Hello,

We hire out mobile conveyor lines to recyclers, quarries and parcel depots. Each line has diverter flaps swung by a lever, and we need a compact double-acting air cylinder with a rear clevis to drive them. We would take 1,500 a year. Hirers are rough with them, and our fitters swap them on site with hand tools. Rod-end threads get knocked, so our workshop must be able to put one right without scrapping the rod.

Our valves are set up for a 50 mm bore and 75 mm stroke. At 6 bar we need 825 N of push on a moving load and 600 N of pull. The flap acts on the rod like 8 kg, arriving at either end at up to 500 mm/s, and we have no stop of our own. Air is filtered but not oiled, up to 10 bar, with a 15 bar proof test. Expect dust, damp and -10 to 60 °C. We overhaul after a million cycles.

It has to fit what we have:
- Frame bracket: an eye 21.5 mm wide, 16 mm radius, 12.7 mm hole, with its base 25 mm behind the hole. The cylinder swings 30° each way. The pin comes with the cylinder.
- Lever: a rod eye tapped 1/2-20 UNF, needing 10 mm of full thread and a locknut.
- Hoses: 1/4 NPT, both on one side.
- Some lines bolt the front face to a plate instead: four M8 on a 50 mm square, around a 40 mm opening.
- Our 4 mm round position switches, reed and solid-state, fitted and shifted without opening the cylinder.

With the rod in, keep it within 205 mm overall, 75 mm wide and 80 mm high without fittings, and under 1.5 kg.

I take it you have the usual shop: turning, milling, grinding, presses and welding, with suppliers for castings, forgings, extrusions, mouldings, plating and standard parts.

Regards,
Fleet engineering

# The design

## What the flap asks for

A 50 mm piston has 1,963 mm², so 6 bar gives 1,178 N. A moving load should take no more than about 70% of that: 825 N, exactly the demand. A 20 mm rod leaves 1,649 mm² for the return, or 990 N, of which 70% is 693 N against 600. At 10 bar the push is 1,963 N.

The harder case is the end of the stroke. The flap brings ½ × 8 × 0.5² = 1 J, and the air is still pushing.

## Fitting two ports and a piston into 205 mm

| Layout | Result |
|---|---|
| Tube, tie rods, end blocks with the ports | Each block needs about 21 mm for a port and 5 mm for a sealed spigot. About 216 mm overall: too long |
| Square body, end plates on the corner screws | The front plate mount would share those screws, so unbolting the cylinder would open it |
| Square body, caps sunk inside and held by circlips | 188 mm overall, and the corner screws stay free for mounting |

I take the third. The body is 118.5 mm long and the same at both ends. Each cap's rim sits between a shoulder and a circlip.

A 1/4 NPT fitting goes in 10.02 mm. Between the 64 mm square's face and the cap's seat there are only 6 mm. Enlarging the whole square to suit would make it 78 mm wide, over the limit, so a strip 7 mm high carries both ports on one side.

## Air past the seals

Each port feeds through three 2.4 mm holes in a row across the body. One hole of the same area would be 4.2 mm and take 1.8 mm more length at each end. The holes open at a 51 mm entry, wider than the free piston seal (50.4 mm), so its lips pass them untouched at assembly.

The cap's rim covers part of each hole and leaves about 8 mm² open per port. At 500 mm/s the air passes there at 0.5 × 1,963 / 8.2 ≈ 120 m/s. That costs pressure, so full speed with full load needs a test.

## Stopping 1 J

Adjustable air cushions would lengthen both ends and give hirers needles to turn. I use a urethane ring 2.5 mm thick at each end instead.

At an estimated 7 kN/mm, 1 J plus the push times the squeeze equals ½ × stiffness × squeeze². That gives 0.7 mm and just over 5 kN at 6 bar, and 0.9 mm and 6.2 kN at 10 bar. The hubs that hold the rings have 1.3 mm of room, which at 10 bar is used up if the stiffness falls below 4.2 kN/mm. Urethane softens in heat and stiffens in cold, so it must be measured at 60 and -10 °C before release, and the room or the grade changed if the hubs would strike.

The circlip passes this to a 4.5 mm lip of the body, the circlip standard's size. With the load 1.5 mm out, bending is 6 × 6,200 / (π × 55) × 1.5 / 4.5² = 16 MPa. Lips of 3 mm would shorten the body by 3 mm, but bend at 36 MPa. The groove's corner still needs a cycle test, for if it cracks, the air throws out gland and rod.

Air grooves cross both faces of the rings. Without them a piston resting on its ring would start with only the area outside 42 mm, 347 N at 6 bar.

## Guiding the rod

A bronze and PTFE bush in the gland and an acetal ring on the piston guide the rod. They are 88.3 mm apart with the rod in, but only 13.3 mm with it out. The tip then overhangs the bush by 113.9 mm, so a side load reaches the piston ring 8.6 times over. With 50 N across the tip it sees 50 × 8.6 / (50 × 2.5) = 3.4 MPa. The pivots at both ends keep side load low; the lever must not add any. Where the front is bolted to a plate, the load needs a guide of its own; whether those lines have one is still to be asked of the buyer.

## A rod end that can be replaced

A thread turned on the rod would scrap the rod when it is knocked. I tap the rod and screw in a bought 1/2-20 set screw, bottomed and locked. A 20 mm rod leaves 3.6 mm of wall round it, and 2.15 mm at the spanner flats. The stud stands out 18.5 mm; less the 6.35 mm nut and a 0.9 mm chamfer, the eye gets 11.2 mm of thread.

## Bracket end

When the flap stops, the pin carries the bumper force less the air's push: 6.2 - 2.0 = 4.2 kN. The clevis is a separate piece on four M8 screws, about 1.05 kN each, so it can be left off for front mounting. The pin lies 30 mm behind the body: the eye clears the plate by 6 mm and the ears clear the bracket's base by 11 mm. The half-inch pin bends at 2,100 × (16.5 - 5.4) / 199 = 117 MPa.

## Switches

A ferrite ring in the piston works switches in eight slots, two on each face. At a slot's centre I estimate 6 to 7 mT; reed switches want about 4 to 6. The slots open at the front, or at the rear when the front is bolted to a plate and the clevis is off.

## Materials and processes at 1,500 a year

| Piece | Material | Process, and what it asks |
|---|---|---|
| Body | aluminium 6063-T6 | Extruded, sawn, bored, drilled, tapped, honed, hard anodised; slots and strip run full length |
| Gland, rear plug | aluminium 6061-T6 | Turned in two chuckings, anodised; round all over |
| Piston | aluminium 6061-T6 | Turned; spanner holes drilled in a jig |
| Rod | steel C45 | Turned from bright bar, flats milled, ground, hard chromed |
| Bumper (2) | TPU | Injection moulded; one shape for both ends |
| Clevis | aluminium 6061-T6 | Extruded T, sawn, milled, reamed, anodised black |
| Pivot pin | stainless steel 303 | Turned, then ground centreless |

Bought: bush, magnet, wear ring, nitrile seals and O-rings, circlips, E-clips, stud, nut and screws. There are no cables or hoses on the unit; the switches bring their own leads.

## Assembly and service

1. Dress the gland with bush, seal, O-ring and bumper.
2. Slip the O-ring onto the rod's neck, then screw the piston to the rod with locker; fit its rings and the stud.
3. Fit the rear plug and its circlip.
4. Grease the bore, push the piston in from the front, then fit the gland and its circlip.
5. Leak test at 15 bar, then fit clevis, pin and nut.

To renew the moving seals, only the nut, the front circlip and the gland come off. On site, a swap means one E-clip, the pin, the rod eye, two hoses and the switches.

## Check against the brief

| Target | Verdict |
|---|---|
| 50 mm bore, 75 mm stroke | Met |
| 825 N push, 600 N pull | Met at low speed: 825 and 693 N at 70% of theory; at full speed to be tested |
| 8 kg at 500 mm/s | To be tested: bumper stiffness, groove corner, and speed under full load |
| 10 bar, 15 bar proof | To be tested: 1.5 × 26 / 4.0 ≈ 10 MPa beside the slots, but only 1.0 mm of metal parts a port's floor from the circlip groove; each unit is leak tested at 15 bar |
| -10 to 60 °C, dust, damp | To be tested; screws, stud and circlips are zinc flake coated, since blackened ones would be the first to rust, and the stud's thread is gauged after coating |
| A million cycles without oil | To be tested; greased at assembly |
| Bracket, 30° each way | Met: 0.25 mm each side of the eye; at 30° the ears stay 11 mm and the screw heads 24 mm off the base |
| Rod eye, 10 mm of thread | Met: 11.2 mm |
| 1/4 NPT on one side; M8 on 50 mm | Met |
| Switches | They fit; switching to be tested, reed types the closest |
| 205 × 75 × 80 mm | Met: 188 × 64 × 71 mm |
| Under 1.5 kg | Estimated at 1.2 to 1.3 kg; to be weighed |
| Repairable rod thread | Met: the stud is replaced |

The weak spots are the short guide with the rod out and the partly covered feed holes. Both come from the short body and stay open. The 205 mm limit leaves 17 mm to spend: about 1 mm at each end would uncover the holes, and the rest could lengthen the guide.

design.py (build123d, millimetres) builds the pieces and their assembly, and ends with product, the parts list, where each made piece names the folder of its shop programs. Its other words: bodies: what moves as one, the first standing still; joins: how the copies of a body hold; joints: a tree, each at 0 in the pose drawn; holds_by: the pair that keeps a setting, or hand, or load; flexible: thin and springy; stops: copies that meet at the end of a range; order: each copy with the way it comes from, and how far; show: about six seconds of the product at work; stands: false if it is held, hung or bolted down; mounted: what a wall, door or bench holds; part_of: the larger machine; yearly: how many are made in a year; spec: the ratings, loads, sizes and flows of such a product; drives: what moves each axis; tools: tool points with their payload; tolerances: datums, sizes and fits that matter, by piece.

FILE: design.py
"""Compact double-acting air cylinder: 50 mm bore, 75 mm stroke, magnetic piston, male rod end, rear clevis.

X runs along the bore from the body's front face to the clevis; the ports face +Z.
"""
import math

from build123d import *


INCH = 25.4

# Ratings
BORE = 50
STROKE = 75
ROD_SIZE = 20
WORK_BAR, MAX_BAR, PROOF_BAR = 6, 10, 15

# Anodising closes a bore by its own thickness, so fitting bores are drawn that much larger, as they are before the bath
HARD_COAT, CAP_COAT = 0.025, 0.01  # on the body, and on gland and plug
EDGE = 0.3  # broken edges and small lead-ins

# Body: an extruded profile, the same at both ends
BODY_L = 43.5 + STROKE
BODY_W = 64
CORNER_R = 7
STRIP_W, STRIP_H, STRIP_R = 21, 7, 1  # port strip: width on top, height, edge radius
SLOT_PITCH, SLOT_MOUTH = 26.5, 3  # two switch slots a face
SLOT_D, SLOT_DEPTH, SLOT_LIP_R = 4.3, 2.7, 0.4  # C-slot for 4 mm round switches, depth to its centre
BOLT_PITCH = 50
BOLT_D, BOLT_LEAD, BOLT_CORE, BOLT_DEPTH = 8, 1.25, 6.8, 16  # M8 in both ends of the corner holes
BOLT_CSK = 8.8
BORE_D = BORE + HARD_COAT  # honed; 50 H8 once it is anodised and polished
SEAT_SIZE, SEAT_DEPTH = 52, 11.8  # counterbore for gland and plug, H8
SEAT_D = SEAT_SIZE + HARD_COAT
SEAT_LEAD = 0.4
ENTRY_D, ENTRY_DEPTH = 51, 13.3  # wider than the free piston seal until past the feed holes, so that it never touches them
ENTRY_ANGLE = 15  # lead-in from there to the bore
# The lip takes the blow at the end of the stroke: 13 MPa of bending at 6 bar and 16 at 10.
CLIP_LIP, CLIP_SLOT, CLIP_GROOVE = 4.5, 2.15, 55  # lip and groove for DIN 472 52 x 2
CLIP_LEAD = (0.6, 0.32)  # leads the cap's O-ring out of that groove, length and rise

# Ports: 1/4-18 NPT to ASME B1.20.1, each with a flat floor and three feed holes across the body
PORT_SETBACK = 12
PORT_D, PORT_CORE = 13.62, 11.5  # major and minor diameter at the mouth
PORT_LEAD, PORT_TAPER = INCH / 18, 1 / 16
PORT_DEPTH, PORT_CSK = 10.5, 14  # a fitting goes in 5.79 by hand and 10.02 after three turns of the wrench
PORT_RELIEF_D, PORT_RELIEF_W = 13.5, 1.5  # the thread is full down to this relief, in which the fitting's tip ends free
PORT_THREAD = PORT_DEPTH - 1  # where the threading tool stops, in the relief
PORT_END_D = PORT_D - PORT_TAPER * PORT_THREAD  # the thread is cut with its taper, and drawn plain at this small end
FEED_D, FEED_PITCH, FEED_COUNT = 2.4, 3.2, 3

# Rim of gland and plug: from the circlip inward a solid land, the O-ring's groove, and a second land on the body's shoulder
RIM_D = SEAT_SIZE - 0.03 - CAP_COAT  # 52 f7 once it is anodised
RIM_L = SEAT_DEPTH - CLIP_LIP - CLIP_SLOT  # leaves 0.15 of end play for the circlip to spring in
RIM_LAND = 2.25  # bears on the circlip, and centres the cap
RIM_LEAD = (0.3, 0.15)  # length and rise
CAP_RING_ID, CAP_RING_CORD = 49.5, 1.5
CAP_GROOVE_D, CAP_GROOVE_W = 49.6, 1.85  # squeezes the ring by 20%
NOSE_D, NOSE_L, NOSE_R = 32, 6.1, 4  # stands through the circlip; its root radius leaves the closed circlip its room of 37.9

# Bumpers, each in a groove at the root of a hub that dips into the piece opposite.
BUMPER_OD, BUMPER_ID, BUMPER_T = 42, 27.5, 2.5
VENT_W, VENT_DEPTH, VENT_COUNT = 2, 0.5, 3  # air grooves on each face
HUB_D, RECESS_D = 29, 30
HUB_CLEAR = 1.3  # a hub stays clear of its recess's floor with the bumper squeezed

# Gland
HUB_L = 6.6  # leaves a solid shoulder behind the rod seal's groove, which the bush is pressed against
BUSH_OD, BUSH_L, BUSH_PRESS = 23, 10, 0.06  # wrapped bush ISO 3547 and its oversize
BUSH_SEAT = BUSH_OD + CAP_COAT  # 23 H7 once it is anodised
BUSH_LEAD = (1, 0.35)  # 20 degree lead-in of the bush and of its seat, length and rise
SEAL_OD, SEAL_L, SEAL_GRIP = 26, 4, 0.25  # rod seal; each sealing lip is drawn SEAL_GRIP into what it presses on
SEAL_WALL, SEAL_GROOVE_W = 1, 4.3
MOUTH_D, THROAT_D = 22, 20.5  # ahead of and behind the rod seal

# Piston: magnet, seal and wear ring, from the rod side
PISTON_D = BORE - 0.5
PISTON_LAND = 1.2
WEAR_LAND = 0.8  # between seal and wear ring, whose groove is shallow
MAGNET_OD, MAGNET_ID, MAGNET_W, MAGNET_GAP = 49.4, 41, 5, 0.5  # works reed and solid-state switches in the slots; split, to open over the land
PISTON_GROOVE_D, PISTON_GROOVE_W = 41, 2.8
PISTON_SEAL_W, PISTON_SEAL_GRIP = 2.55, 0.22  # pneumatic Z-profile seal, drawn this far into bore and groove; its folded web gives, so it presses lightly
WEAR_OD, WEAR_ID, WEAR_W, WEAR_GAP = BORE - 0.06, 47, 2.5, 1.5
RING_PLAY = 0.1  # of magnet and wear ring along their grooves
PISTON_LEAD = 0.6  # chamfer on the end that goes into the bore first
BEAD_L = 0.9  # the rear hub beyond its bumper
BOSS_D, BOSS_L = 18, 6.5  # carries the thread on past the piston's rear face; slim, so that the plug stays thick
PILOT_DEPTH = 1.6  # the rod's full diameter centres the piston
ROD_RING_ID, ROD_RING_CORD, ROD_RING_SEAT = 10, 1.5, 12.6  # O-ring on the rod's neck, and the bore that squeezes it by 20%
SPANNER_D, SPANNER_DEPTH, SPANNER_PITCH = 3, 3, 36  # holes for a pin spanner

# Rod
ROD_D = ROD_SIZE - 0.07  # as ground; f7 with its 20 microns of chrome
ROD_OUT = 7  # shoulder ahead of the body, rod in
ROD_LEAD = (1.7, 1)  # lead-in for the rod seal, length and rise
FLATS_AF, FLATS_L = 17, 4  # they run out at 45 degrees, 2 ahead of the wiper
TAIL_D, TAIL_LEAD = 12, 1.25  # M12 x 1.25 into the piston
TAIL_NECK_D, TAIL_NECK_W, TAIL_CHAMFER = 10.2, 2.5, 0.8
STUD_D, STUD_LEAD = INCH / 2, INCH / 20  # 1/2-20 UNF rod end
STUD_OUT, STUD_CHAMFER = 18.5, 0.9
STUD_L, DOG_D, DOG_L = 1.75 * INCH, 8.6, INCH / 4  # its dog point is tightened against the floor of the hole
STUD_KEY, STUD_KEY_DEPTH = INCH / 4, 6
ROD_TAP_DEPTH, ROD_DRILL, ROD_CSK = 22, 11.5, 13.5
NUT_AF, NUT_T, NUT_BACK = 0.75 * INCH, INCH / 4, 2.4  # thin jam nut AN316-8, and its distance from the stud's tip

# Clevis and pin
PLATE_T, PLATE_CORNER = 8, 3.5
PLATE_EDGE = 0.5  # chamfer that makes the seam against the body
BOLT_CLEAR, BOLT_L = 9, 20
HEAD_D, HEAD_H, HEAD_KEY, HEAD_KEY_DEPTH = 13, 5, 5, 3.8  # low-head cap screw DIN 7984
SPIGOT_D, SPIGOT_ID, SPIGOT_L = SEAT_SIZE - 0.1, 38, 1.5  # centres the clevis in the body
EAR_GAP, EAR_T, EAR_R = 22, 11, 14
EAR_ROOT_R = 0.8
PIN_BACK = 30  # pin behind the body
PIN_HOLE, PIN_LEAD = INCH / 2, 0.5  # chamfered on both flanks of each ear
PIN_D, PIN_L, PIN_CHAMFER = PIN_HOLE - 0.05, 50.5, 0.5
PIN_PLAY = 0.6  # between each ear and its clip
ECLIP_GROOVE, ECLIP_OD, ECLIP_T = 9, 18.5, 1.1  # DIN 6799 size 9
PIN_SLOT = ECLIP_T + 0.05

# Bore circlip DIN 472 52 x 2
CLIP_T, CLIP_LUG, CLIP_BACK, CLIP_HOLE, CLIP_GAP = 2, 6.7, 4.7, 2.5, 7.6

# Worked out from the sizes above
AXIS_Z = BODY_W / 2
STRIP_TOP = BODY_W / 2 + STRIP_H
PORT_XS = (PORT_SETBACK, BODY_L - PORT_SETBACK)
ENTRY_L = (ENTRY_D - BORE_D) / 2 / math.tan(math.radians(ENTRY_ANGLE))
GLAND_L = NOSE_L + RIM_L + HUB_L
GLAND_X = SEAT_DEPTH - RIM_L - NOSE_L
GLAND_GROOVE_AT = NOSE_L + RIM_LAND
PLUG_L = RIM_L + NOSE_L
PLUG_X = BODY_L - SEAT_DEPTH
PLUG_GROOVE_AT = RIM_L - RIM_LAND - CAP_GROOVE_W
CAP_RING_XS = (GLAND_X + GLAND_GROOVE_AT + CAP_GROOVE_W / 2, PLUG_X + PLUG_GROOVE_AT + CAP_GROOVE_W / 2)
RECESS_DEPTH = HUB_L - BUMPER_T + HUB_CLEAR
BEAD_ROOM, BOSS_ROOM = BEAD_L + HUB_CLEAR, BOSS_L - BUMPER_T + HUB_CLEAR
BOSS_ROOM_D = BOSS_D + RECESS_D - HUB_D
PISTON_X = SEAT_DEPTH + BUMPER_T + STROKE
PISTON_L = PLUG_X - BUMPER_T - PISTON_X
MAGNET_AT = PISTON_LAND
PISTON_GROOVE_AT = MAGNET_AT + MAGNET_W + RING_PLAY + PISTON_LAND
WEAR_AT = PISTON_GROOVE_AT + PISTON_GROOVE_W + WEAR_LAND
PISTON_GROOVES = [  # start, width, floor diameter
    (MAGNET_AT, MAGNET_W + RING_PLAY, MAGNET_ID),
    (PISTON_GROOVE_AT, PISTON_GROOVE_W, PISTON_GROOVE_D),
    (WEAR_AT, WEAR_W + RING_PLAY, WEAR_ID),
    (PISTON_L, BUMPER_T, BUMPER_ID),
]
PILOT_FLOOR = RECESS_DEPTH + PILOT_DEPTH
ROD_SHOULDER = ROD_OUT + PISTON_X + PILOT_FLOOR
TAIL_L = PISTON_L + BOSS_L - PILOT_FLOOR - EDGE
ROD_L = ROD_SHOULDER + TAIL_L
ROD_DRILL_DEPTH = STUD_L - STUD_OUT
TIP_X = -ROD_OUT - STUD_OUT
EARS_W = EAR_GAP + 2 * EAR_T
PIN_X = BODY_L + PIN_BACK
PIN_SLOT_AT = EARS_W / 2 + PIN_PLAY
BOLT_PLACES = [(y * BOLT_PITCH / 2, z * BOLT_PITCH / 2) for y, z in ((-1, -1), (1, -1), (1, 1), (-1, 1))]
PUSH_PER_BAR = 0.1 * math.pi / 4 * BORE**2
PULL_PER_BAR = 0.1 * math.pi / 4 * (BORE**2 - ROD_SIZE**2)

FROM_ZERO = (Align.CENTER, Align.CENTER, Align.MIN)


def turned(outline):
    """Half section of a round piece from (x, diameter) corners, to be revolved about X."""
    with BuildSketch() as half:
        Polygon(*[(x, d / 2) for x, d in outline], align=None)
    return half.sketch


def groove(start, width, d_from, d_to):
    """Half section of a plain groove between two diameters."""
    return turned([(start, d_from), (start + width, d_from), (start + width, d_to), (start, d_to)])


def circles_at(shape, x, d):
    """The round edges of that diameter at that place along X."""
    return shape.edges().filter_by(GeomType.CIRCLE).filter_by(lambda e: abs(e.arc_center.X - x) < 0.01 and abs(2 * e.radius - d) < 0.01)


def body_outline():
    """Rounded square and port strip."""
    half, foot = BODY_W / 2, (SLOT_PITCH - SLOT_MOUTH) / 2
    with BuildSketch() as outline:
        RectangleRounded(BODY_W, BODY_W, CORNER_R)
        Polygon((foot, half), (STRIP_W / 2, STRIP_TOP), (-STRIP_W / 2, STRIP_TOP), (-foot, half), align=None)
        fillet(outline.vertices().group_by(Axis.Y)[-1], STRIP_R)
    return outline.sketch


def body_profile():
    """The outside of the extrusion: the outline with its eight switch slots."""
    with BuildSketch() as profile:
        add(body_outline())
        with PolarLocations(BODY_W / 2 - SLOT_DEPTH, 4):
            with GridLocations(0, SLOT_PITCH, 1, 2):
                Circle(SLOT_D / 2, mode=Mode.SUBTRACT)
                Rectangle(SLOT_DEPTH, SLOT_MOUTH, align=(Align.MIN, Align.CENTER), mode=Mode.SUBTRACT)
        lips = [v for v in profile.vertices() if abs(abs(min(abs(v.X), abs(v.Y)) - SLOT_PITCH / 2) - SLOT_MOUTH / 2) < 0.01]
        fillet(lips, SLOT_LIP_R)
    return profile.sketch


def body_seat():
    """From an end face inward: lead-in, seat for gland or plug, shoulder, entry under the feed holes, lead-in to the bore."""
    return [
        (0, SEAT_D + 2 * SEAT_LEAD), (SEAT_LEAD, SEAT_D), (SEAT_DEPTH, SEAT_D),
        (SEAT_DEPTH, ENTRY_D), (ENTRY_DEPTH, ENTRY_D), (ENTRY_DEPTH + ENTRY_L, BORE_D),
    ]


def clip_groove():
    """From an end face inward: the circlip's groove, and the lead-in behind it."""
    back = CLIP_LIP + CLIP_SLOT
    return [(CLIP_LIP, SEAT_D), (CLIP_LIP, CLIP_GROOVE), (back, CLIP_GROOVE), (back, SEAT_D + 2 * CLIP_LEAD[1]), (back + CLIP_LEAD[0], SEAT_D)]


def make_body():
    front = [(0, 0)] + body_seat()[:2] + clip_groove() + body_seat()[2:]
    bore = turned(front + [(BODY_L - x, d) for x, d in reversed(front)])
    ends = [Plane((0, 0, 0), z_dir=(-1, 0, 0)), Plane((BODY_L, 0, 0), z_dir=(1, 0, 0))]
    with BuildPart() as body:
        extrude(Plane.YZ * body_outline(), amount=BODY_L, dir=(1, 0, 0))
        chamfer(body.faces().filter_by(Axis.X).edges(), EDGE)
        extrude(Plane.YZ * body_profile(), amount=BODY_L, dir=(1, 0, 0), mode=Mode.INTERSECT)
        revolve(bore, Axis.X, mode=Mode.SUBTRACT)
        with Locations(Plane.YZ):
            with Locations(*BOLT_PLACES):
                Hole(BOLT_CORE / 2)
        with Locations(*ends):
            with Locations(*BOLT_PLACES):
                CounterSinkHole(BOLT_D / 2, BOLT_CSK / 2, BOLT_DEPTH, 90)
        with Locations(*[(x, 0, STRIP_TOP) for x in PORT_XS]):
            CounterSinkHole(PORT_END_D / 2, PORT_CSK / 2, PORT_DEPTH, 90)
            with Locations((0, 0, -PORT_DEPTH)):
                Cylinder(PORT_RELIEF_D / 2, PORT_RELIEF_W, align=FROM_ZERO, mode=Mode.SUBTRACT)
            with GridLocations(0, FEED_PITCH, 1, FEED_COUNT):
                Hole(FEED_D / 2, STRIP_TOP)
    return body.part


def gland_outside():
    hub = NOSE_L + RIM_L
    return [
        (0, NOSE_D - 2 * EDGE), (EDGE, NOSE_D), (NOSE_L, NOSE_D), (NOSE_L, RIM_D), (hub - RIM_LEAD[0], RIM_D), (hub, RIM_D - 2 * RIM_LEAD[1]),
        (hub, HUB_D), (GLAND_L - 2 * EDGE, HUB_D), (GLAND_L, HUB_D - 4 * EDGE),
    ]


def gland_inside():
    seat = GLAND_L - BUSH_L
    return [
        (GLAND_L, BUSH_SEAT + 2 * BUSH_LEAD[1]), (GLAND_L - BUSH_LEAD[0], BUSH_SEAT), (seat, BUSH_SEAT), (seat, THROAT_D),
        (SEAL_WALL, THROAT_D), (SEAL_WALL, MOUTH_D), (EDGE, MOUTH_D), (0, MOUTH_D + 2 * EDGE),
    ]


def make_gland():
    with BuildPart() as gland:
        revolve(turned(gland_outside() + gland_inside()), Axis.X)
        fillet(circles_at(gland, NOSE_L, NOSE_D), NOSE_R)
        revolve(groove(GLAND_GROOVE_AT, CAP_GROOVE_W, CAP_GROOVE_D, SEAT_D), Axis.X, mode=Mode.SUBTRACT)
        revolve(groove(GLAND_L - HUB_L, BUMPER_T, BUMPER_ID, BUMPER_OD), Axis.X, mode=Mode.SUBTRACT)
        revolve(groove(SEAL_WALL, SEAL_GROOVE_W, ROD_SIZE, SEAL_OD), Axis.X, mode=Mode.SUBTRACT)
    return gland.part


def plug_outside():
    return [(0, RIM_D - 2 * RIM_LEAD[1]), (RIM_LEAD[0], RIM_D), (RIM_L, RIM_D), (RIM_L, NOSE_D), (PLUG_L - EDGE, NOSE_D), (PLUG_L, NOSE_D - 2 * EDGE)]


def recess(depth):
    """The hollow in plug and piston that takes the hub opposite."""
    return [(0, RECESS_D + 2 * EDGE), (EDGE, RECESS_D), (depth, RECESS_D)]


def plug_inside():
    return recess(BEAD_ROOM) + [(BEAD_ROOM, BOSS_ROOM_D), (BOSS_ROOM, BOSS_ROOM_D)]


def make_rear_plug():
    with BuildPart() as plug:
        revolve(turned(plug_outside() + [(PLUG_L, 0), (BOSS_ROOM, 0)] + plug_inside()[::-1]), Axis.X)
        fillet(circles_at(plug, RIM_L, NOSE_D), NOSE_R)
        revolve(groove(PLUG_GROOVE_AT, CAP_GROOVE_W, CAP_GROOVE_D, SEAT_D), Axis.X, mode=Mode.SUBTRACT)
    return plug.part


def piston_outside():
    bead, end = PISTON_L + BUMPER_T + BEAD_L, PISTON_L + BOSS_L
    return [
        (0, PISTON_D - 2 * EDGE), (EDGE, PISTON_D), (PISTON_L - PISTON_LEAD, PISTON_D), (PISTON_L, PISTON_D - 2 * PISTON_LEAD),
        (PISTON_L, HUB_D), (bead - EDGE, HUB_D), (bead, HUB_D - 2 * EDGE), (bead, BOSS_D), (end - EDGE, BOSS_D), (end, BOSS_D - 2 * EDGE),
    ]


def piston_inside():
    """From the rod side: recess, pilot, shoulder, the O-ring's seat, and the start of the thread."""
    seat_end = PILOT_FLOOR + TAIL_NECK_W
    return recess(RECESS_DEPTH) + [
        (RECESS_DEPTH, ROD_SIZE + 2 * EDGE), (RECESS_DEPTH + EDGE, ROD_SIZE), (PILOT_FLOOR, ROD_SIZE), (PILOT_FLOOR, ROD_RING_SEAT + 2 * EDGE),
        (PILOT_FLOOR + 2 * EDGE, ROD_RING_SEAT), (seat_end, ROD_RING_SEAT), (seat_end + (ROD_RING_SEAT - TAIL_D) / 2, TAIL_D),
    ]


def make_piston():
    with BuildPart() as piston:
        revolve(turned(piston_outside() + [(PISTON_L + BOSS_L, TAIL_D)] + piston_inside()[::-1]), Axis.X)
        for start, width, floor in PISTON_GROOVES:
            revolve(groove(start, width, floor, BORE), Axis.X, mode=Mode.SUBTRACT)
        with Locations(Plane((0, 0, 0), x_dir=(0, 1, 0), z_dir=(-1, 0, 0))):
            with PolarLocations(SPANNER_PITCH / 2, 2):
                Hole(SPANNER_D / 2, SPANNER_DEPTH)
    return piston.part


def rod_outline():
    return [
        (0, ROD_D - 2 * ROD_LEAD[1]), (ROD_LEAD[0], ROD_D), (ROD_SHOULDER - EDGE, ROD_D), (ROD_SHOULDER, ROD_D - 2 * EDGE),
        (ROD_SHOULDER, TAIL_D), (ROD_L - TAIL_CHAMFER, TAIL_D), (ROD_L, TAIL_D - 2 * TAIL_CHAMFER),
    ]


def make_rod():
    socket = [
        (0, 0), (0, ROD_CSK), ((ROD_CSK - STUD_D) / 2, STUD_D), (ROD_TAP_DEPTH, STUD_D),
        (ROD_TAP_DEPTH, ROD_DRILL), (ROD_DRILL_DEPTH, ROD_DRILL), (ROD_DRILL_DEPTH, 0),
    ]
    with BuildPart() as rod:
        revolve(turned([(0, 0)] + rod_outline() + [(ROD_L, 0)]), Axis.X)
        revolve(groove(ROD_SHOULDER, TAIL_NECK_W, TAIL_NECK_D, ROD_SIZE), Axis.X, mode=Mode.SUBTRACT)
        revolve(turned(socket), Axis.X, mode=Mode.SUBTRACT)
        with BuildSketch(Plane.XZ):  # spanner flats
            Polygon((0, FLATS_AF / 2), (FLATS_L, FLATS_AF / 2), (FLATS_L + (ROD_SIZE - FLATS_AF) / 2, ROD_SIZE / 2), (0, ROD_SIZE / 2), align=None)
            mirror(about=Plane.XZ)
        extrude(amount=ROD_SIZE / 2, both=True, mode=Mode.SUBTRACT)
    return rod.part


def make_bumper():
    with BuildPart() as bumper:
        with BuildSketch():
            Circle(BUMPER_OD / 2)
            Circle(BUMPER_ID / 2, mode=Mode.SUBTRACT)
        extrude(amount=BUMPER_T)
        for z, start in ((0, 180 / VENT_COUNT), (BUMPER_T - VENT_DEPTH, 0)):  # staggered, so either face may lie outward
            with BuildSketch(Plane.XY.offset(z)):
                with PolarLocations((BUMPER_OD + BUMPER_ID) / 4, VENT_COUNT, start):
                    Rectangle(BUMPER_OD - BUMPER_ID, VENT_W)
            extrude(amount=VENT_DEPTH, mode=Mode.SUBTRACT)
    return bumper.part


def clevis_profile(plate_w=BODY_W, back=0):
    """Plate and ear as seen along the pin; the extrusion is this with stock on the plate."""
    with BuildSketch() as profile:
        with Locations((-back, 0)):
            Rectangle(back + PLATE_T, plate_w, align=(Align.MIN, Align.CENTER))
        Rectangle(PIN_BACK, 2 * EAR_R, align=(Align.MIN, Align.CENTER))
        with Locations((PIN_BACK, 0)):
            Circle(EAR_R)
        fillet([v for v in profile.vertices() if abs(v.X - PLATE_T) < 0.01 and abs(v.Y) < EAR_R + 0.01], EAR_ROOT_R)
    return profile.sketch


def make_clevis():
    with BuildPart() as clevis:
        extrude(Plane.XZ * clevis_profile(), amount=BODY_W / 2, both=True)
        chamfer(clevis.edges().filter_by(Axis.X).filter_by(lambda e: abs(e.center().Z) > BOLT_PITCH / 2), PLATE_CORNER)
        chamfer(clevis.faces().sort_by(Axis.X)[0].edges(), PLATE_EDGE)
        with BuildSketch():  # the gap between the ears and the step beside each
            with Locations(*[(PLATE_T, k * (EAR_GAP + EAR_T)) for k in (-1, 0, 1)]):
                RectangleRounded(BODY_W, EAR_GAP, EAR_ROOT_R, align=(Align.MIN, Align.CENTER))
        extrude(amount=BODY_W, both=True, mode=Mode.SUBTRACT)
        revolve(turned([(0, SPIGOT_ID), (-SPIGOT_L, SPIGOT_ID), (-SPIGOT_L, SPIGOT_D - 2 * EDGE), (EDGE - SPIGOT_L, SPIGOT_D), (0, SPIGOT_D)]), Axis.X)
        with Locations(Plane.YZ):
            with Locations(*BOLT_PLACES):
                Hole(BOLT_CLEAR / 2)
        with Locations(Plane((PIN_BACK, 0, 0), z_dir=(0, 1, 0))):
            Hole(PIN_HOLE / 2)
        chamfer(circles_at(clevis, PIN_BACK, PIN_HOLE), PIN_LEAD)
    return clevis.part


def pin_outline():
    end, small = PIN_L / 2, PIN_D - 2 * PIN_CHAMFER
    return [(-end, small), (PIN_CHAMFER - end, PIN_D), (end - PIN_CHAMFER, PIN_D), (end, small)]


def make_pivot_pin():
    with BuildPart() as pin:
        revolve(turned([(-PIN_L / 2, 0)] + pin_outline() + [(PIN_L / 2, 0)]), Axis.X)
        for start in (PIN_SLOT_AT, -PIN_SLOT_AT - PIN_SLOT):
            revolve(groove(start, PIN_SLOT, ECLIP_GROOVE, PIN_HOLE), Axis.X, mode=Mode.SUBTRACT)
    return pin.part


# Bought parts

def make_o_ring(bore, cord):
    with BuildPart() as ring:
        Torus((bore + cord) / 2, cord / 2)
    return ring.part


def make_rod_seal():
    """Heel at x = 0, two lips open toward the air, and a wiper lip that points out of the gland."""
    rod, wall = ROD_SIZE, SEAL_OD
    middle = (rod + wall) / 2
    outline = [
        (0, MOUTH_D - 0.6), (0, wall), (0.4 * SEAL_L, wall), (0.85 * SEAL_L, wall + 2 * SEAL_GRIP), (SEAL_L, wall - 0.4),
        (SEAL_L, middle + 1.2), (SEAL_L / 2, middle + 0.4), (SEAL_L / 2, middle - 0.4), (SEAL_L, middle - 1.2),
        (SEAL_L, rod + 0.4), (0.85 * SEAL_L, ROD_D - 2 * SEAL_GRIP), (0.4 * SEAL_L, rod + 0.4), (0.4, rod + 0.4),
        (-SEAL_WALL, ROD_D - SEAL_GRIP), (-SEAL_WALL, rod + 1),
    ]
    with BuildPart() as seal:
        revolve(turned(outline), Axis.X)
    return seal.part


def make_piston_seal():
    """A foot on the groove's floor, a web folded like a Z, and a head with two beads and a grease pocket between them."""
    w, floor, crest = PISTON_SEAL_W, PISTON_GROOVE_D, BORE + 2 * PISTON_SEAL_GRIP
    foot, rise = floor - 2 * PISTON_SEAL_GRIP, BORE - floor
    outline = [
        (0, floor + 0.4), (0.25 * w, foot), (0.75 * w, foot), (w, floor + 0.4),
        (w, floor + 0.2 * rise), (0.35 * w, floor + 0.3 * rise), (w, floor + 0.45 * rise),
        (w, BORE - 0.8), (0.8 * w, crest), (0.7 * w, crest), (0.5 * w, BORE - 0.4), (0.3 * w, crest), (0.2 * w, crest), (0, BORE - 0.8),
        (0, floor + 0.75 * rise), (0.65 * w, floor + 0.65 * rise), (0, floor + 0.5 * rise),
    ]
    with BuildPart() as seal:
        revolve(turned(outline), Axis.X)
    return seal.part


def make_rod_bush():
    """As pressed in, with its butt joint shut."""
    outer = BUSH_OD + BUSH_PRESS
    end = [(EDGE, ROD_SIZE), (0, ROD_SIZE + 2 * EDGE), (0, outer - 2 * BUSH_LEAD[1]), (BUSH_LEAD[0], outer)]
    with BuildPart() as bush:
        revolve(turned(end + [(BUSH_L - x, d) for x, d in reversed(end)]), Axis.X)
    return bush.part


def make_magnet():
    with BuildPart() as magnet:
        Cylinder(MAGNET_OD / 2, MAGNET_W, align=FROM_ZERO)
        Cylinder(MAGNET_ID / 2, MAGNET_W, align=FROM_ZERO, mode=Mode.SUBTRACT)
        Box(MAGNET_OD, MAGNET_GAP, MAGNET_W, align=(Align.MAX, Align.CENTER, Align.MIN), mode=Mode.SUBTRACT)
    return magnet.part


def make_wear_ring():
    with BuildPart() as ring:
        Cylinder(WEAR_OD / 2, WEAR_W, align=FROM_ZERO)
        Cylinder(WEAR_ID / 2, WEAR_W, align=FROM_ZERO, mode=Mode.SUBTRACT)
        with Locations((0, BORE / 2, WEAR_W / 2)):
            Box(WEAR_GAP, BORE / 4, 3 * WEAR_W, rotation=(0, 45, 0), mode=Mode.SUBTRACT)  # scarf cut
    return ring.part


def make_circlip():
    outer = CLIP_GROOVE / 2
    reach, across = outer - CLIP_LUG + CLIP_HOLE, CLIP_GAP / 2 + CLIP_HOLE
    turn = math.asin(across / reach)
    with BuildPart() as ring:
        with BuildSketch() as flat:
            Circle(outer + CLIP_BACK)
            with Locations((0, -0.2 * CLIP_BACK)):
                Circle(outer - 0.8 * CLIP_BACK, mode=Mode.SUBTRACT)  # off centre: the ring thins towards its lugs
            with Locations(Rot(0, 0, math.degrees(turn))):
                with Locations((-CLIP_GAP / 4, -outer)):
                    Rectangle(2 * CLIP_HOLE + CLIP_GAP / 2, 2 * CLIP_LUG)
            mirror(about=Plane.YZ)
            Circle(outer, mode=Mode.INTERSECT)
            Rectangle(CLIP_GAP, 2 * outer, align=(Align.CENTER, Align.MAX), mode=Mode.SUBTRACT)
            fillet(flat.vertices(), 0.2 * CLIP_BACK)
            with Locations(*[(side * across, -reach * math.cos(turn)) for side in (-1, 1)]):
                Circle(CLIP_HOLE / 2, mode=Mode.SUBTRACT)  # for the pliers
        extrude(amount=CLIP_T)
    return ring.part


def make_stud():
    """Dog-point socket set screw, from its socket end at z = 0."""
    with BuildPart() as stud:
        Cylinder(STUD_D / 2, STUD_L - DOG_L, align=FROM_ZERO)
        chamfer(stud.edges().filter_by(GeomType.CIRCLE), STUD_CHAMFER)
        Cylinder(DOG_D / 2, STUD_L, align=FROM_ZERO)
        with BuildSketch():
            RegularPolygon(STUD_KEY / 2, 6, major_radius=False)
        extrude(amount=STUD_KEY_DEPTH, mode=Mode.SUBTRACT)
    return stud.part


def make_jam_nut():
    corners = NUT_AF / math.cos(math.radians(30))
    drop = (corners - NUT_AF) / 2 * math.tan(math.radians(30))
    sink = STUD_LEAD / 2
    crown = [
        (0, STUD_D + 2 * sink), (0, NUT_AF), (drop, corners), (NUT_T - drop, corners),
        (NUT_T, NUT_AF), (NUT_T, STUD_D + 2 * sink), (NUT_T - sink, STUD_D), (sink, STUD_D),
    ]
    with BuildPart() as nut:
        with BuildSketch(Plane.YZ):
            RegularPolygon(NUT_AF / 2, 6, major_radius=False, rotation=30)
        extrude(amount=NUT_T)
        revolve(turned(crown), Axis.X, mode=Mode.INTERSECT)
    return nut.part


def make_clevis_screw():
    with BuildPart() as screw:
        Cylinder(HEAD_D / 2, HEAD_H, align=FROM_ZERO)
        fillet(screw.edges().sort_by(Axis.Z)[-1], 0.8)
        Cylinder(BOLT_D / 2, BOLT_L, align=(Align.CENTER, Align.CENTER, Align.MAX))
        chamfer(screw.edges().sort_by(Axis.Z)[0], 0.6)
        with BuildSketch(Plane.XY.offset(HEAD_H)):
            RegularPolygon(HEAD_KEY / 2, 6, major_radius=False)
        extrude(amount=-HEAD_KEY_DEPTH, mode=Mode.SUBTRACT)
    return screw.part


def make_e_clip():
    """DIN 6799, open toward +X, bearing on its groove with three lugs."""
    with BuildPart() as clip:
        with BuildSketch():
            Circle(ECLIP_OD / 2)
            Circle(0.75 * ECLIP_OD / 2, mode=Mode.SUBTRACT)
            with PolarLocations(0.35 * ECLIP_OD, 3, 60):
                Rectangle(ECLIP_GROOVE / 2, 0.4 * ECLIP_GROOVE)
            Circle(ECLIP_GROOVE / 2, mode=Mode.SUBTRACT)
            Rectangle(ECLIP_OD, 0.84 * ECLIP_GROOVE, align=(Align.MIN, Align.CENTER), mode=Mode.SUBTRACT)
        extrude(amount=ECLIP_T)
    return clip.part


def on_axis(x):
    """Place on the bore's axis for a piece built along X."""
    return Pos(x, 0, AXIS_Z)


def ring_at(x):
    """Place on the bore's axis for a piece built along Z."""
    return on_axis(x) * Rot(0, 90, 0)


if __name__ == "__main__":
    circlip, bumper, screw, e_clip = make_circlip(), make_bumper(), make_clevis_screw(), make_e_clip()
    cap_ring = make_o_ring(CAP_RING_ID, CAP_RING_CORD)
    assembly = Compound(children=[
        on_axis(0) * make_body(),  # Body-1
        on_axis(GLAND_X) * make_gland(),  # Gland-1
        on_axis(GLAND_X + GLAND_L - BUSH_L) * make_rod_bush(),  # Rod bush-1
        on_axis(GLAND_X + SEAL_WALL) * make_rod_seal(),  # Rod seal-1
        on_axis(PLUG_X) * make_rear_plug(),  # Rear plug-1
        *[ring_at(x) * cap_ring for x in CAP_RING_XS],  # Cap O-ring
        *[ring_at(x) * circlip for x in (CLIP_LIP + CLIP_SLOT - CLIP_T, BODY_L - CLIP_LIP - CLIP_SLOT)],  # Circlip
        *[ring_at(x) * bumper for x in (SEAT_DEPTH, PISTON_X + PISTON_L)],  # Bumper
        on_axis(-ROD_OUT) * make_rod(),  # Rod-1
        ring_at(PISTON_X + PILOT_FLOOR + TAIL_NECK_W / 2) * make_o_ring(ROD_RING_ID, ROD_RING_CORD),  # Rod O-ring-1
        on_axis(PISTON_X) * make_piston(),  # Piston-1
        ring_at(PISTON_X + MAGNET_AT + RING_PLAY / 2) * make_magnet(),  # Magnet-1
        on_axis(PISTON_X + PISTON_GROOVE_AT + (PISTON_GROOVE_W - PISTON_SEAL_W) / 2) * make_piston_seal(),  # Piston seal-1
        ring_at(PISTON_X + WEAR_AT + RING_PLAY / 2) * make_wear_ring(),  # Wear ring-1
        ring_at(TIP_X) * make_stud(),  # Stud-1
        on_axis(TIP_X + NUT_BACK) * make_jam_nut(),  # Jam nut-1
        on_axis(BODY_L) * make_clevis(),  # Clevis-1
        *[Pos(0, y, z) * ring_at(BODY_L + PLATE_T) * screw for y, z in BOLT_PLACES],  # Clevis screw
        on_axis(PIN_X) * Rot(0, 0, 90) * make_pivot_pin(),  # Pivot pin-1
        *[on_axis(PIN_X) * Rot(turn, 0, 0) * Pos(0, 0, PIN_SLOT_AT + (PIN_SLOT - ECLIP_T) / 2) * Rot(0, 0, 180) * e_clip for turn in (90, -90)],  # E-clip
    ])


def thread(male, d, pitch, start, end):
    return {"male": male, "d": d, "pitch": pitch, "from": start, "to": end}


def fit(x, d, size, ra=0.8):
    return {"at": [x, 0, -d / 2], "size": size, "ra": ra}


def face(x, d, place=0.025):
    return {"at": [x, 0, -d / 2], "place": place}


FRONT, REAR = [-1, 0, 0], [1, 0, 0]

product = {
    "name": "Compact pneumatic cylinder, 50 mm bore, 75 mm stroke, rear clevis",
    "yearly": 1500,
    "pieces": {
        "Body": {"folder": "body", "material": "aluminium 6063-T6", "finish": "#bdb8aa anodised aluminium"},
        "Gland": {"folder": "gland", "material": "aluminium 6061-T6", "finish": "anodised aluminium"},
        "Rear plug": {"folder": "rear_plug", "material": "aluminium 6061-T6", "finish": "anodised aluminium"},
        "Piston": {"folder": "piston", "material": "aluminium 6061-T6", "finish": "aluminium",
                   "threads": [thread(False, TAIL_D, TAIL_LEAD, [PILOT_FLOOR + TAIL_NECK_W, 0, 0], [PISTON_L + BOSS_L, 0, 0])]},
        "Rod": {"folder": "rod", "material": "steel C45", "finish": "chrome",
                "threads": [thread(True, TAIL_D, TAIL_LEAD, [ROD_SHOULDER + TAIL_NECK_W, 0, 0], [ROD_L, 0, 0]),
                            thread(False, STUD_D, STUD_LEAD, [0, 0, 0], [ROD_TAP_DEPTH, 0, 0])]},
        "Bumper": {"folder": "bumper", "material": "TPU", "finish": "black rubber"},
        "Clevis": {"folder": "clevis", "material": "aluminium 6061-T6", "finish": "#1d1d20 anodised aluminium"},
        "Pivot pin": {"folder": "pivot_pin", "material": "stainless steel 303", "finish": "stainless steel"},
        "Rod bush": {"bought": "wrapped composite bush 20 x 23 x 10", "material": "mild steel strip with sintered bronze and PTFE lining", "finish": "tin-plated steel", "grams": 7.6},
        "Rod seal": {"bought": "pneumatic rod lip seal with wiper 20 x 26 x 4, NBR 80", "material": "rubber NBR", "finish": "black rubber", "grams": 1},
        "Cap O-ring": {"bought": f"ORING {CAP_RING_ID}x{CAP_RING_CORD}", "material": "rubber NBR", "finish": "black rubber"},
        "Piston seal": {"bought": "double-acting pneumatic piston seal, Z profile with grease pocket, 50 x 41 x 2.55, NBR 70", "material": "rubber NBR", "finish": "black rubber", "grams": 1.7},
        "Rod O-ring": {"bought": f"ORING {ROD_RING_ID}x{ROD_RING_CORD}", "material": "rubber NBR", "finish": "black rubber"},
        "Magnet": {"bought": f"split rubber-bonded ferrite piston magnet ring {MAGNET_OD} x {MAGNET_ID} x {MAGNET_W}, anisotropic, Br 240 mT, magnetised along",
                   "material": "rubber NBR filled with ferrite", "finish": "dark brown rubber", "grams": 10.9},
        "Wear ring": {"bought": f"split piston guide ring {BORE} x {WEAR_ID} x {WEAR_W}, wall 1.47", "material": "acetal (POM)", "finish": "white plastic", "grams": 0.8, "flexible": True},
        "Circlip": {"bought": "bore circlip DIN 472 52 x 2, groove 55 x 2.15, zinc flake coated", "material": "spring steel", "finish": "zinc flake coated spring steel", "grams": 8.8, "flexible": True},
        "Stud": {"bought": "socket set screw 1/2-20 UNF x 1-3/4, full dog point, zinc flake coated, thread lock", "material": "alloy steel 42CrMo4", "finish": "zinc flake coated steel", "grams": 34,
                 "threads": [thread(True, STUD_D, STUD_LEAD, [0, 0, 0], [0, 0, STUD_L - DOG_L])]},
        "Jam nut": {"bought": "thin hex jam nut AN316-8, 1/2-20 UNF", "material": "mild steel", "finish": "zinc steel", "grams": 9,
                    "threads": [thread(False, STUD_D, STUD_LEAD, [0, 0, 0], [NUT_T, 0, 0])]},
        "Clevis screw": {"bought": f"low-head socket cap screw DIN 7984 M{BOLT_D}x{BOLT_L}, 08.8, zinc flake coated, thread lock", "material": "bolt steel 23MnB4", "finish": "zinc flake coated steel", "grams": 11,
                         "threads": [thread(True, BOLT_D, BOLT_LEAD, [0, 0, 0], [0, 0, -BOLT_L])]},
        "E-clip": {"bought": f"DIN6799 {ECLIP_GROOVE}", "finish": "zinc steel"},
    },
    "bodies": {
        "pin": ["Pivot pin-1", "E-clip-1", "E-clip-2"],
        "cylinder": ["Body-1", "Gland-1", "Rod bush-1", "Rod seal-1", "Rear plug-1", "Cap O-ring-1", "Cap O-ring-2", "Circlip-1", "Circlip-2",
                     "Bumper-1", "Clevis-1", *[f"Clevis screw-{k}" for k in (1, 2, 3, 4)]],
        "rod": ["Rod-1", "Rod O-ring-1", "Piston-1", "Magnet-1", "Piston seal-1", "Wear ring-1", "Bumper-2", "Stud-1",
                "Jam nut-1"],  # the nut is loose until it is tightened against the host's rod eye
    },
    "joins": [
        ["Rod bush-1", "Gland-1", "press"],
        # Each circlip is closed with pliers and springs out into its groove
        ["Circlip-1", "Body-1", "snap"],
        ["Circlip-2", "Body-1", "snap"],
        ["Piston-1", "Rod-1", "glue"],  # screwed against the rod's shoulder, with anaerobic locker on the thread
    ],
    "joints": [
        {"name": "pivot", "type": "hinge", "on": "pin", "moves": "cylinder", "at": [PIN_X, 0, AXIS_Z], "axis": [0, 1, 0], "holds_by": "load"},
        # Air drives the slide only: the round rod is free to spin.
        {"name": "stroke", "type": "turn-slide", "on": "cylinder", "moves": "rod", "at": [0, 0, AXIS_Z], "axis": FRONT, "range": {"slide": [0, STROKE]}},
    ],
    "stops": [
        {"joint": "stroke.slide", "at": 0, "between": ["Bumper-2", "Rear plug-1"]},
        {"joint": "stroke.slide", "at": STROKE, "between": ["Piston-1", "Bumper-1"]},
    ],
    # Supply: filtered air, 0.5 to 10 bar, from the host's five-port valve; the rear port drives the rod out, the front port in.
    # There are no cables or boards: the user's switches read the magnet from the slots.
    # Rated and peak are the push at 6 and 10 bar, without friction; the rod side gives 990 and 1649 N of pull
    "drives": [{"joint": "stroke.slide", "by": ["Body-1", "Piston-1"], "rated": round(WORK_BAR * PUSH_PER_BAR), "peak": round(MAX_BAR * PUSH_PER_BAR), "speed": 500, "brake": False}],
    "tools": [{"on": "Stud-1", "at": [TIP_X, 0, AXIS_Z], "payload_kg": 8}],
    "order": [
        {"group": "plug", "steps": [
            {"put": ["Rear plug-1"]},
            {"put": ["Cap O-ring-2"], "from": FRONT, "travel": 10},
        ]},
        {"group": "piston", "steps": [
            {"put": ["Rod-1"]},
            {"put": ["Rod O-ring-1"], "from": REAR, "travel": 20},
            {"put": ["Piston-1"], "from": REAR, "travel": 30},
            {"put": ["Magnet-1"], "from": FRONT, "travel": 105},
            {"put": ["Piston seal-1"], "from": REAR, "travel": 25},
            {"put": ["Wear ring-1"], "from": REAR, "travel": 20},
            {"put": ["Bumper-2"], "from": REAR, "travel": 10},
            {"put": ["Stud-1"], "from": FRONT, "travel": 30},
        ]},
        {"group": "gland", "steps": [
            {"put": ["Gland-1"]},
            {"put": ["Rod bush-1"], "from": REAR, "travel": 15},
            {"put": ["Rod seal-1"], "from": FRONT, "travel": 10},
            {"put": ["Cap O-ring-1"], "from": REAR, "travel": 15},
            {"put": ["Bumper-1"], "from": REAR, "travel": 10},
        ]},
        {"put": ["Body-1"]},
        {"put": ["@plug"], "from": REAR, "travel": 15},
        {"put": ["Circlip-2"], "from": REAR, "travel": 10},
        {"put": ["@piston"], "from": FRONT, "travel": 120},  # greased; the seal passes groove and feed holes free, and first touches on the lead-in
        {"put": ["@gland"], "from": FRONT, "travel": 50},
        {"put": ["Circlip-1"], "from": FRONT, "travel": 35},
        {"put": ["Clevis-1"], "from": REAR, "travel": 10},
        {"put": [f"Clevis screw-{k}" for k in (1, 2, 3, 4)], "from": REAR, "travel": 60},
        {"put": ["Pivot pin-1"], "from": [0, -1, 0], "travel": 60},
        {"put": ["E-clip-1", "E-clip-2"], "from": REAR, "travel": 25},
        {"put": ["Jam nut-1"], "from": FRONT, "travel": 15},
    ],
    "show": [
        {"move": {"stroke.slide": STROKE}, "seconds": 1},
        {"move": {"stroke.slide": 0}, "seconds": 1},
        {"move": {"stroke.slide": STROKE, "pivot": 25}, "seconds": 1.5},
        {"move": {"stroke.turn": 90}, "seconds": 1},
        {"move": {"stroke.slide": 0, "pivot": 0, "stroke.turn": 0}, "seconds": 1.5},
    ],
    "tolerances": {  # before coating
        "Body": {"general": "ISO 2768-mK", "datums": [[BODY_L, 0, STRIP_TOP - STRIP_H / 2], [BODY_L / 2, 0, -BORE_D / 2], [BODY_L / 2, 0, STRIP_TOP]],
                 "features": [fit(BODY_L / 2, BORE_D, "H8", 0.2), *[fit(x, SEAT_D, "H8") for x in CAP_RING_XS],
                              *[fit(x, ENTRY_D, "H10") for x in (PORT_XS[0] + EDGE, PORT_XS[1] - EDGE)],
                              *[face(x, (SEAT_D + CLIP_GROOVE) / 2) for x in (CLIP_LIP, BODY_L - CLIP_LIP)],
                              *[face(x, (SEAT_D + ENTRY_D) / 2) for x in (SEAT_DEPTH, PLUG_X)]]},
        "Gland": {"general": "ISO 2768-mK", "datums": [[NOSE_L + RIM_L, 0, -BUMPER_OD / 2], [NOSE_L + RIM_LAND / 2, 0, -RIM_D / 2]],
                  "features": [fit(NOSE_L + RIM_LAND / 2, RIM_D, "h7"), {**fit(GLAND_L - BUSH_L / 2, BUSH_SEAT, "H7"), "position": 0.03},
                               fit(GLAND_GROOVE_AT + CAP_GROOVE_W / 2, CAP_GROOVE_D, "h8"), fit(SEAL_WALL + SEAL_L / 2, SEAL_OD, "H9"), face(NOSE_L, BUMPER_OD)]},
        "Rear plug": {"general": "ISO 2768-mK", "datums": [[0, 0, -BUMPER_OD / 2], [RIM_L - RIM_LAND / 2, 0, -RIM_D / 2]],
                      "features": [fit(RIM_L - RIM_LAND / 2, RIM_D, "h7"), fit(PLUG_GROOVE_AT + CAP_GROOVE_W / 2, CAP_GROOVE_D, "h8"), face(RIM_L, BUMPER_OD)]},
        "Piston": {"general": "ISO 2768-mK", "features": [fit(PISTON_GROOVE_AT + PISTON_GROOVE_W / 2, PISTON_GROOVE_D, "h8"), fit(WEAR_AT + WEAR_W / 2, WEAR_ID, "h8"),
                                                          fit(PILOT_FLOOR - PILOT_DEPTH / 2, ROD_SIZE, "H8"), fit(PILOT_FLOOR + TAIL_NECK_W / 2, ROD_RING_SEAT, "H9")]},
        "Rod": {"general": "ISO 2768-mK", "features": [fit(ROD_SHOULDER / 2, ROD_D, "h6", 0.2), fit(ROD_SHOULDER + TAIL_NECK_W / 2, TAIL_NECK_D, "h9")]},
        "Clevis": {"general": "ISO 2768-mK", "features": [fit(-SPIGOT_L / 2, SPIGOT_D, "h9", 1.6),
                                                          *[{"at": [PIN_BACK, side * (EAR_GAP + EAR_T) / 2, 0], "size": "H8", "ra": 0.8} for side in (-1, 1)]]},
        "Pivot pin": {"general": "ISO 2768-mK", "features": [fit(0, PIN_D, "h7", 0.4)]},
    },
    "stands": False,
    "mounted": ["Pivot pin-1"],
    "part_of": "machine whose eye bracket holds the pin and whose lever the rod drives",
    "spec": {
        "grams": 1280,
        "size": [188, BODY_W, BODY_W + STRIP_H],
        "celsius": [-10, 60],
        "mates": [["Body-1", "1/4 NPT"], ["Stud-1", "1/2-20"], ["Body-1", f"holes {BOLT_PITCH}"]],
        "loads": [
            {"in": "Body-1", "bar": PROOF_BAR},
            {"on": "Stud-1", "newtons": round(MAX_BAR * PUSH_PER_BAR), "way": REAR, "at": [TIP_X, 0, AXIS_Z]},
            {"on": "Stud-1", "newtons": round(MAX_BAR * PULL_PER_BAR), "way": FRONT, "at": [TIP_X, 0, AXIS_Z]},
        ],
        "work": [{"drive": "stroke.slide", "by": "fluid", "out": "stroke.slide", "travel": STROKE, "newtons": round(0.7 * WORK_BAR * PUSH_PER_BAR), "rated": round(WORK_BAR * PUSH_PER_BAR)}],
        "flows": [
            {"of": "air", "bar": WORK_BAR, "in": [PORT_XS[1], 0, AXIS_Z + STRIP_TOP - 2], "out": [PLUG_X - BUMPER_T / 2, 0, AXIS_Z - BORE / 2 + 2], "bore": FEED_D},
            {"of": "air", "bar": WORK_BAR, "in": [PORT_XS[0], 0, AXIS_Z + STRIP_TOP - 2], "out": [PISTON_X - 5, 0, AXIS_Z - BORE / 2 + 5], "bore": FEED_D},
        ],
    },
}
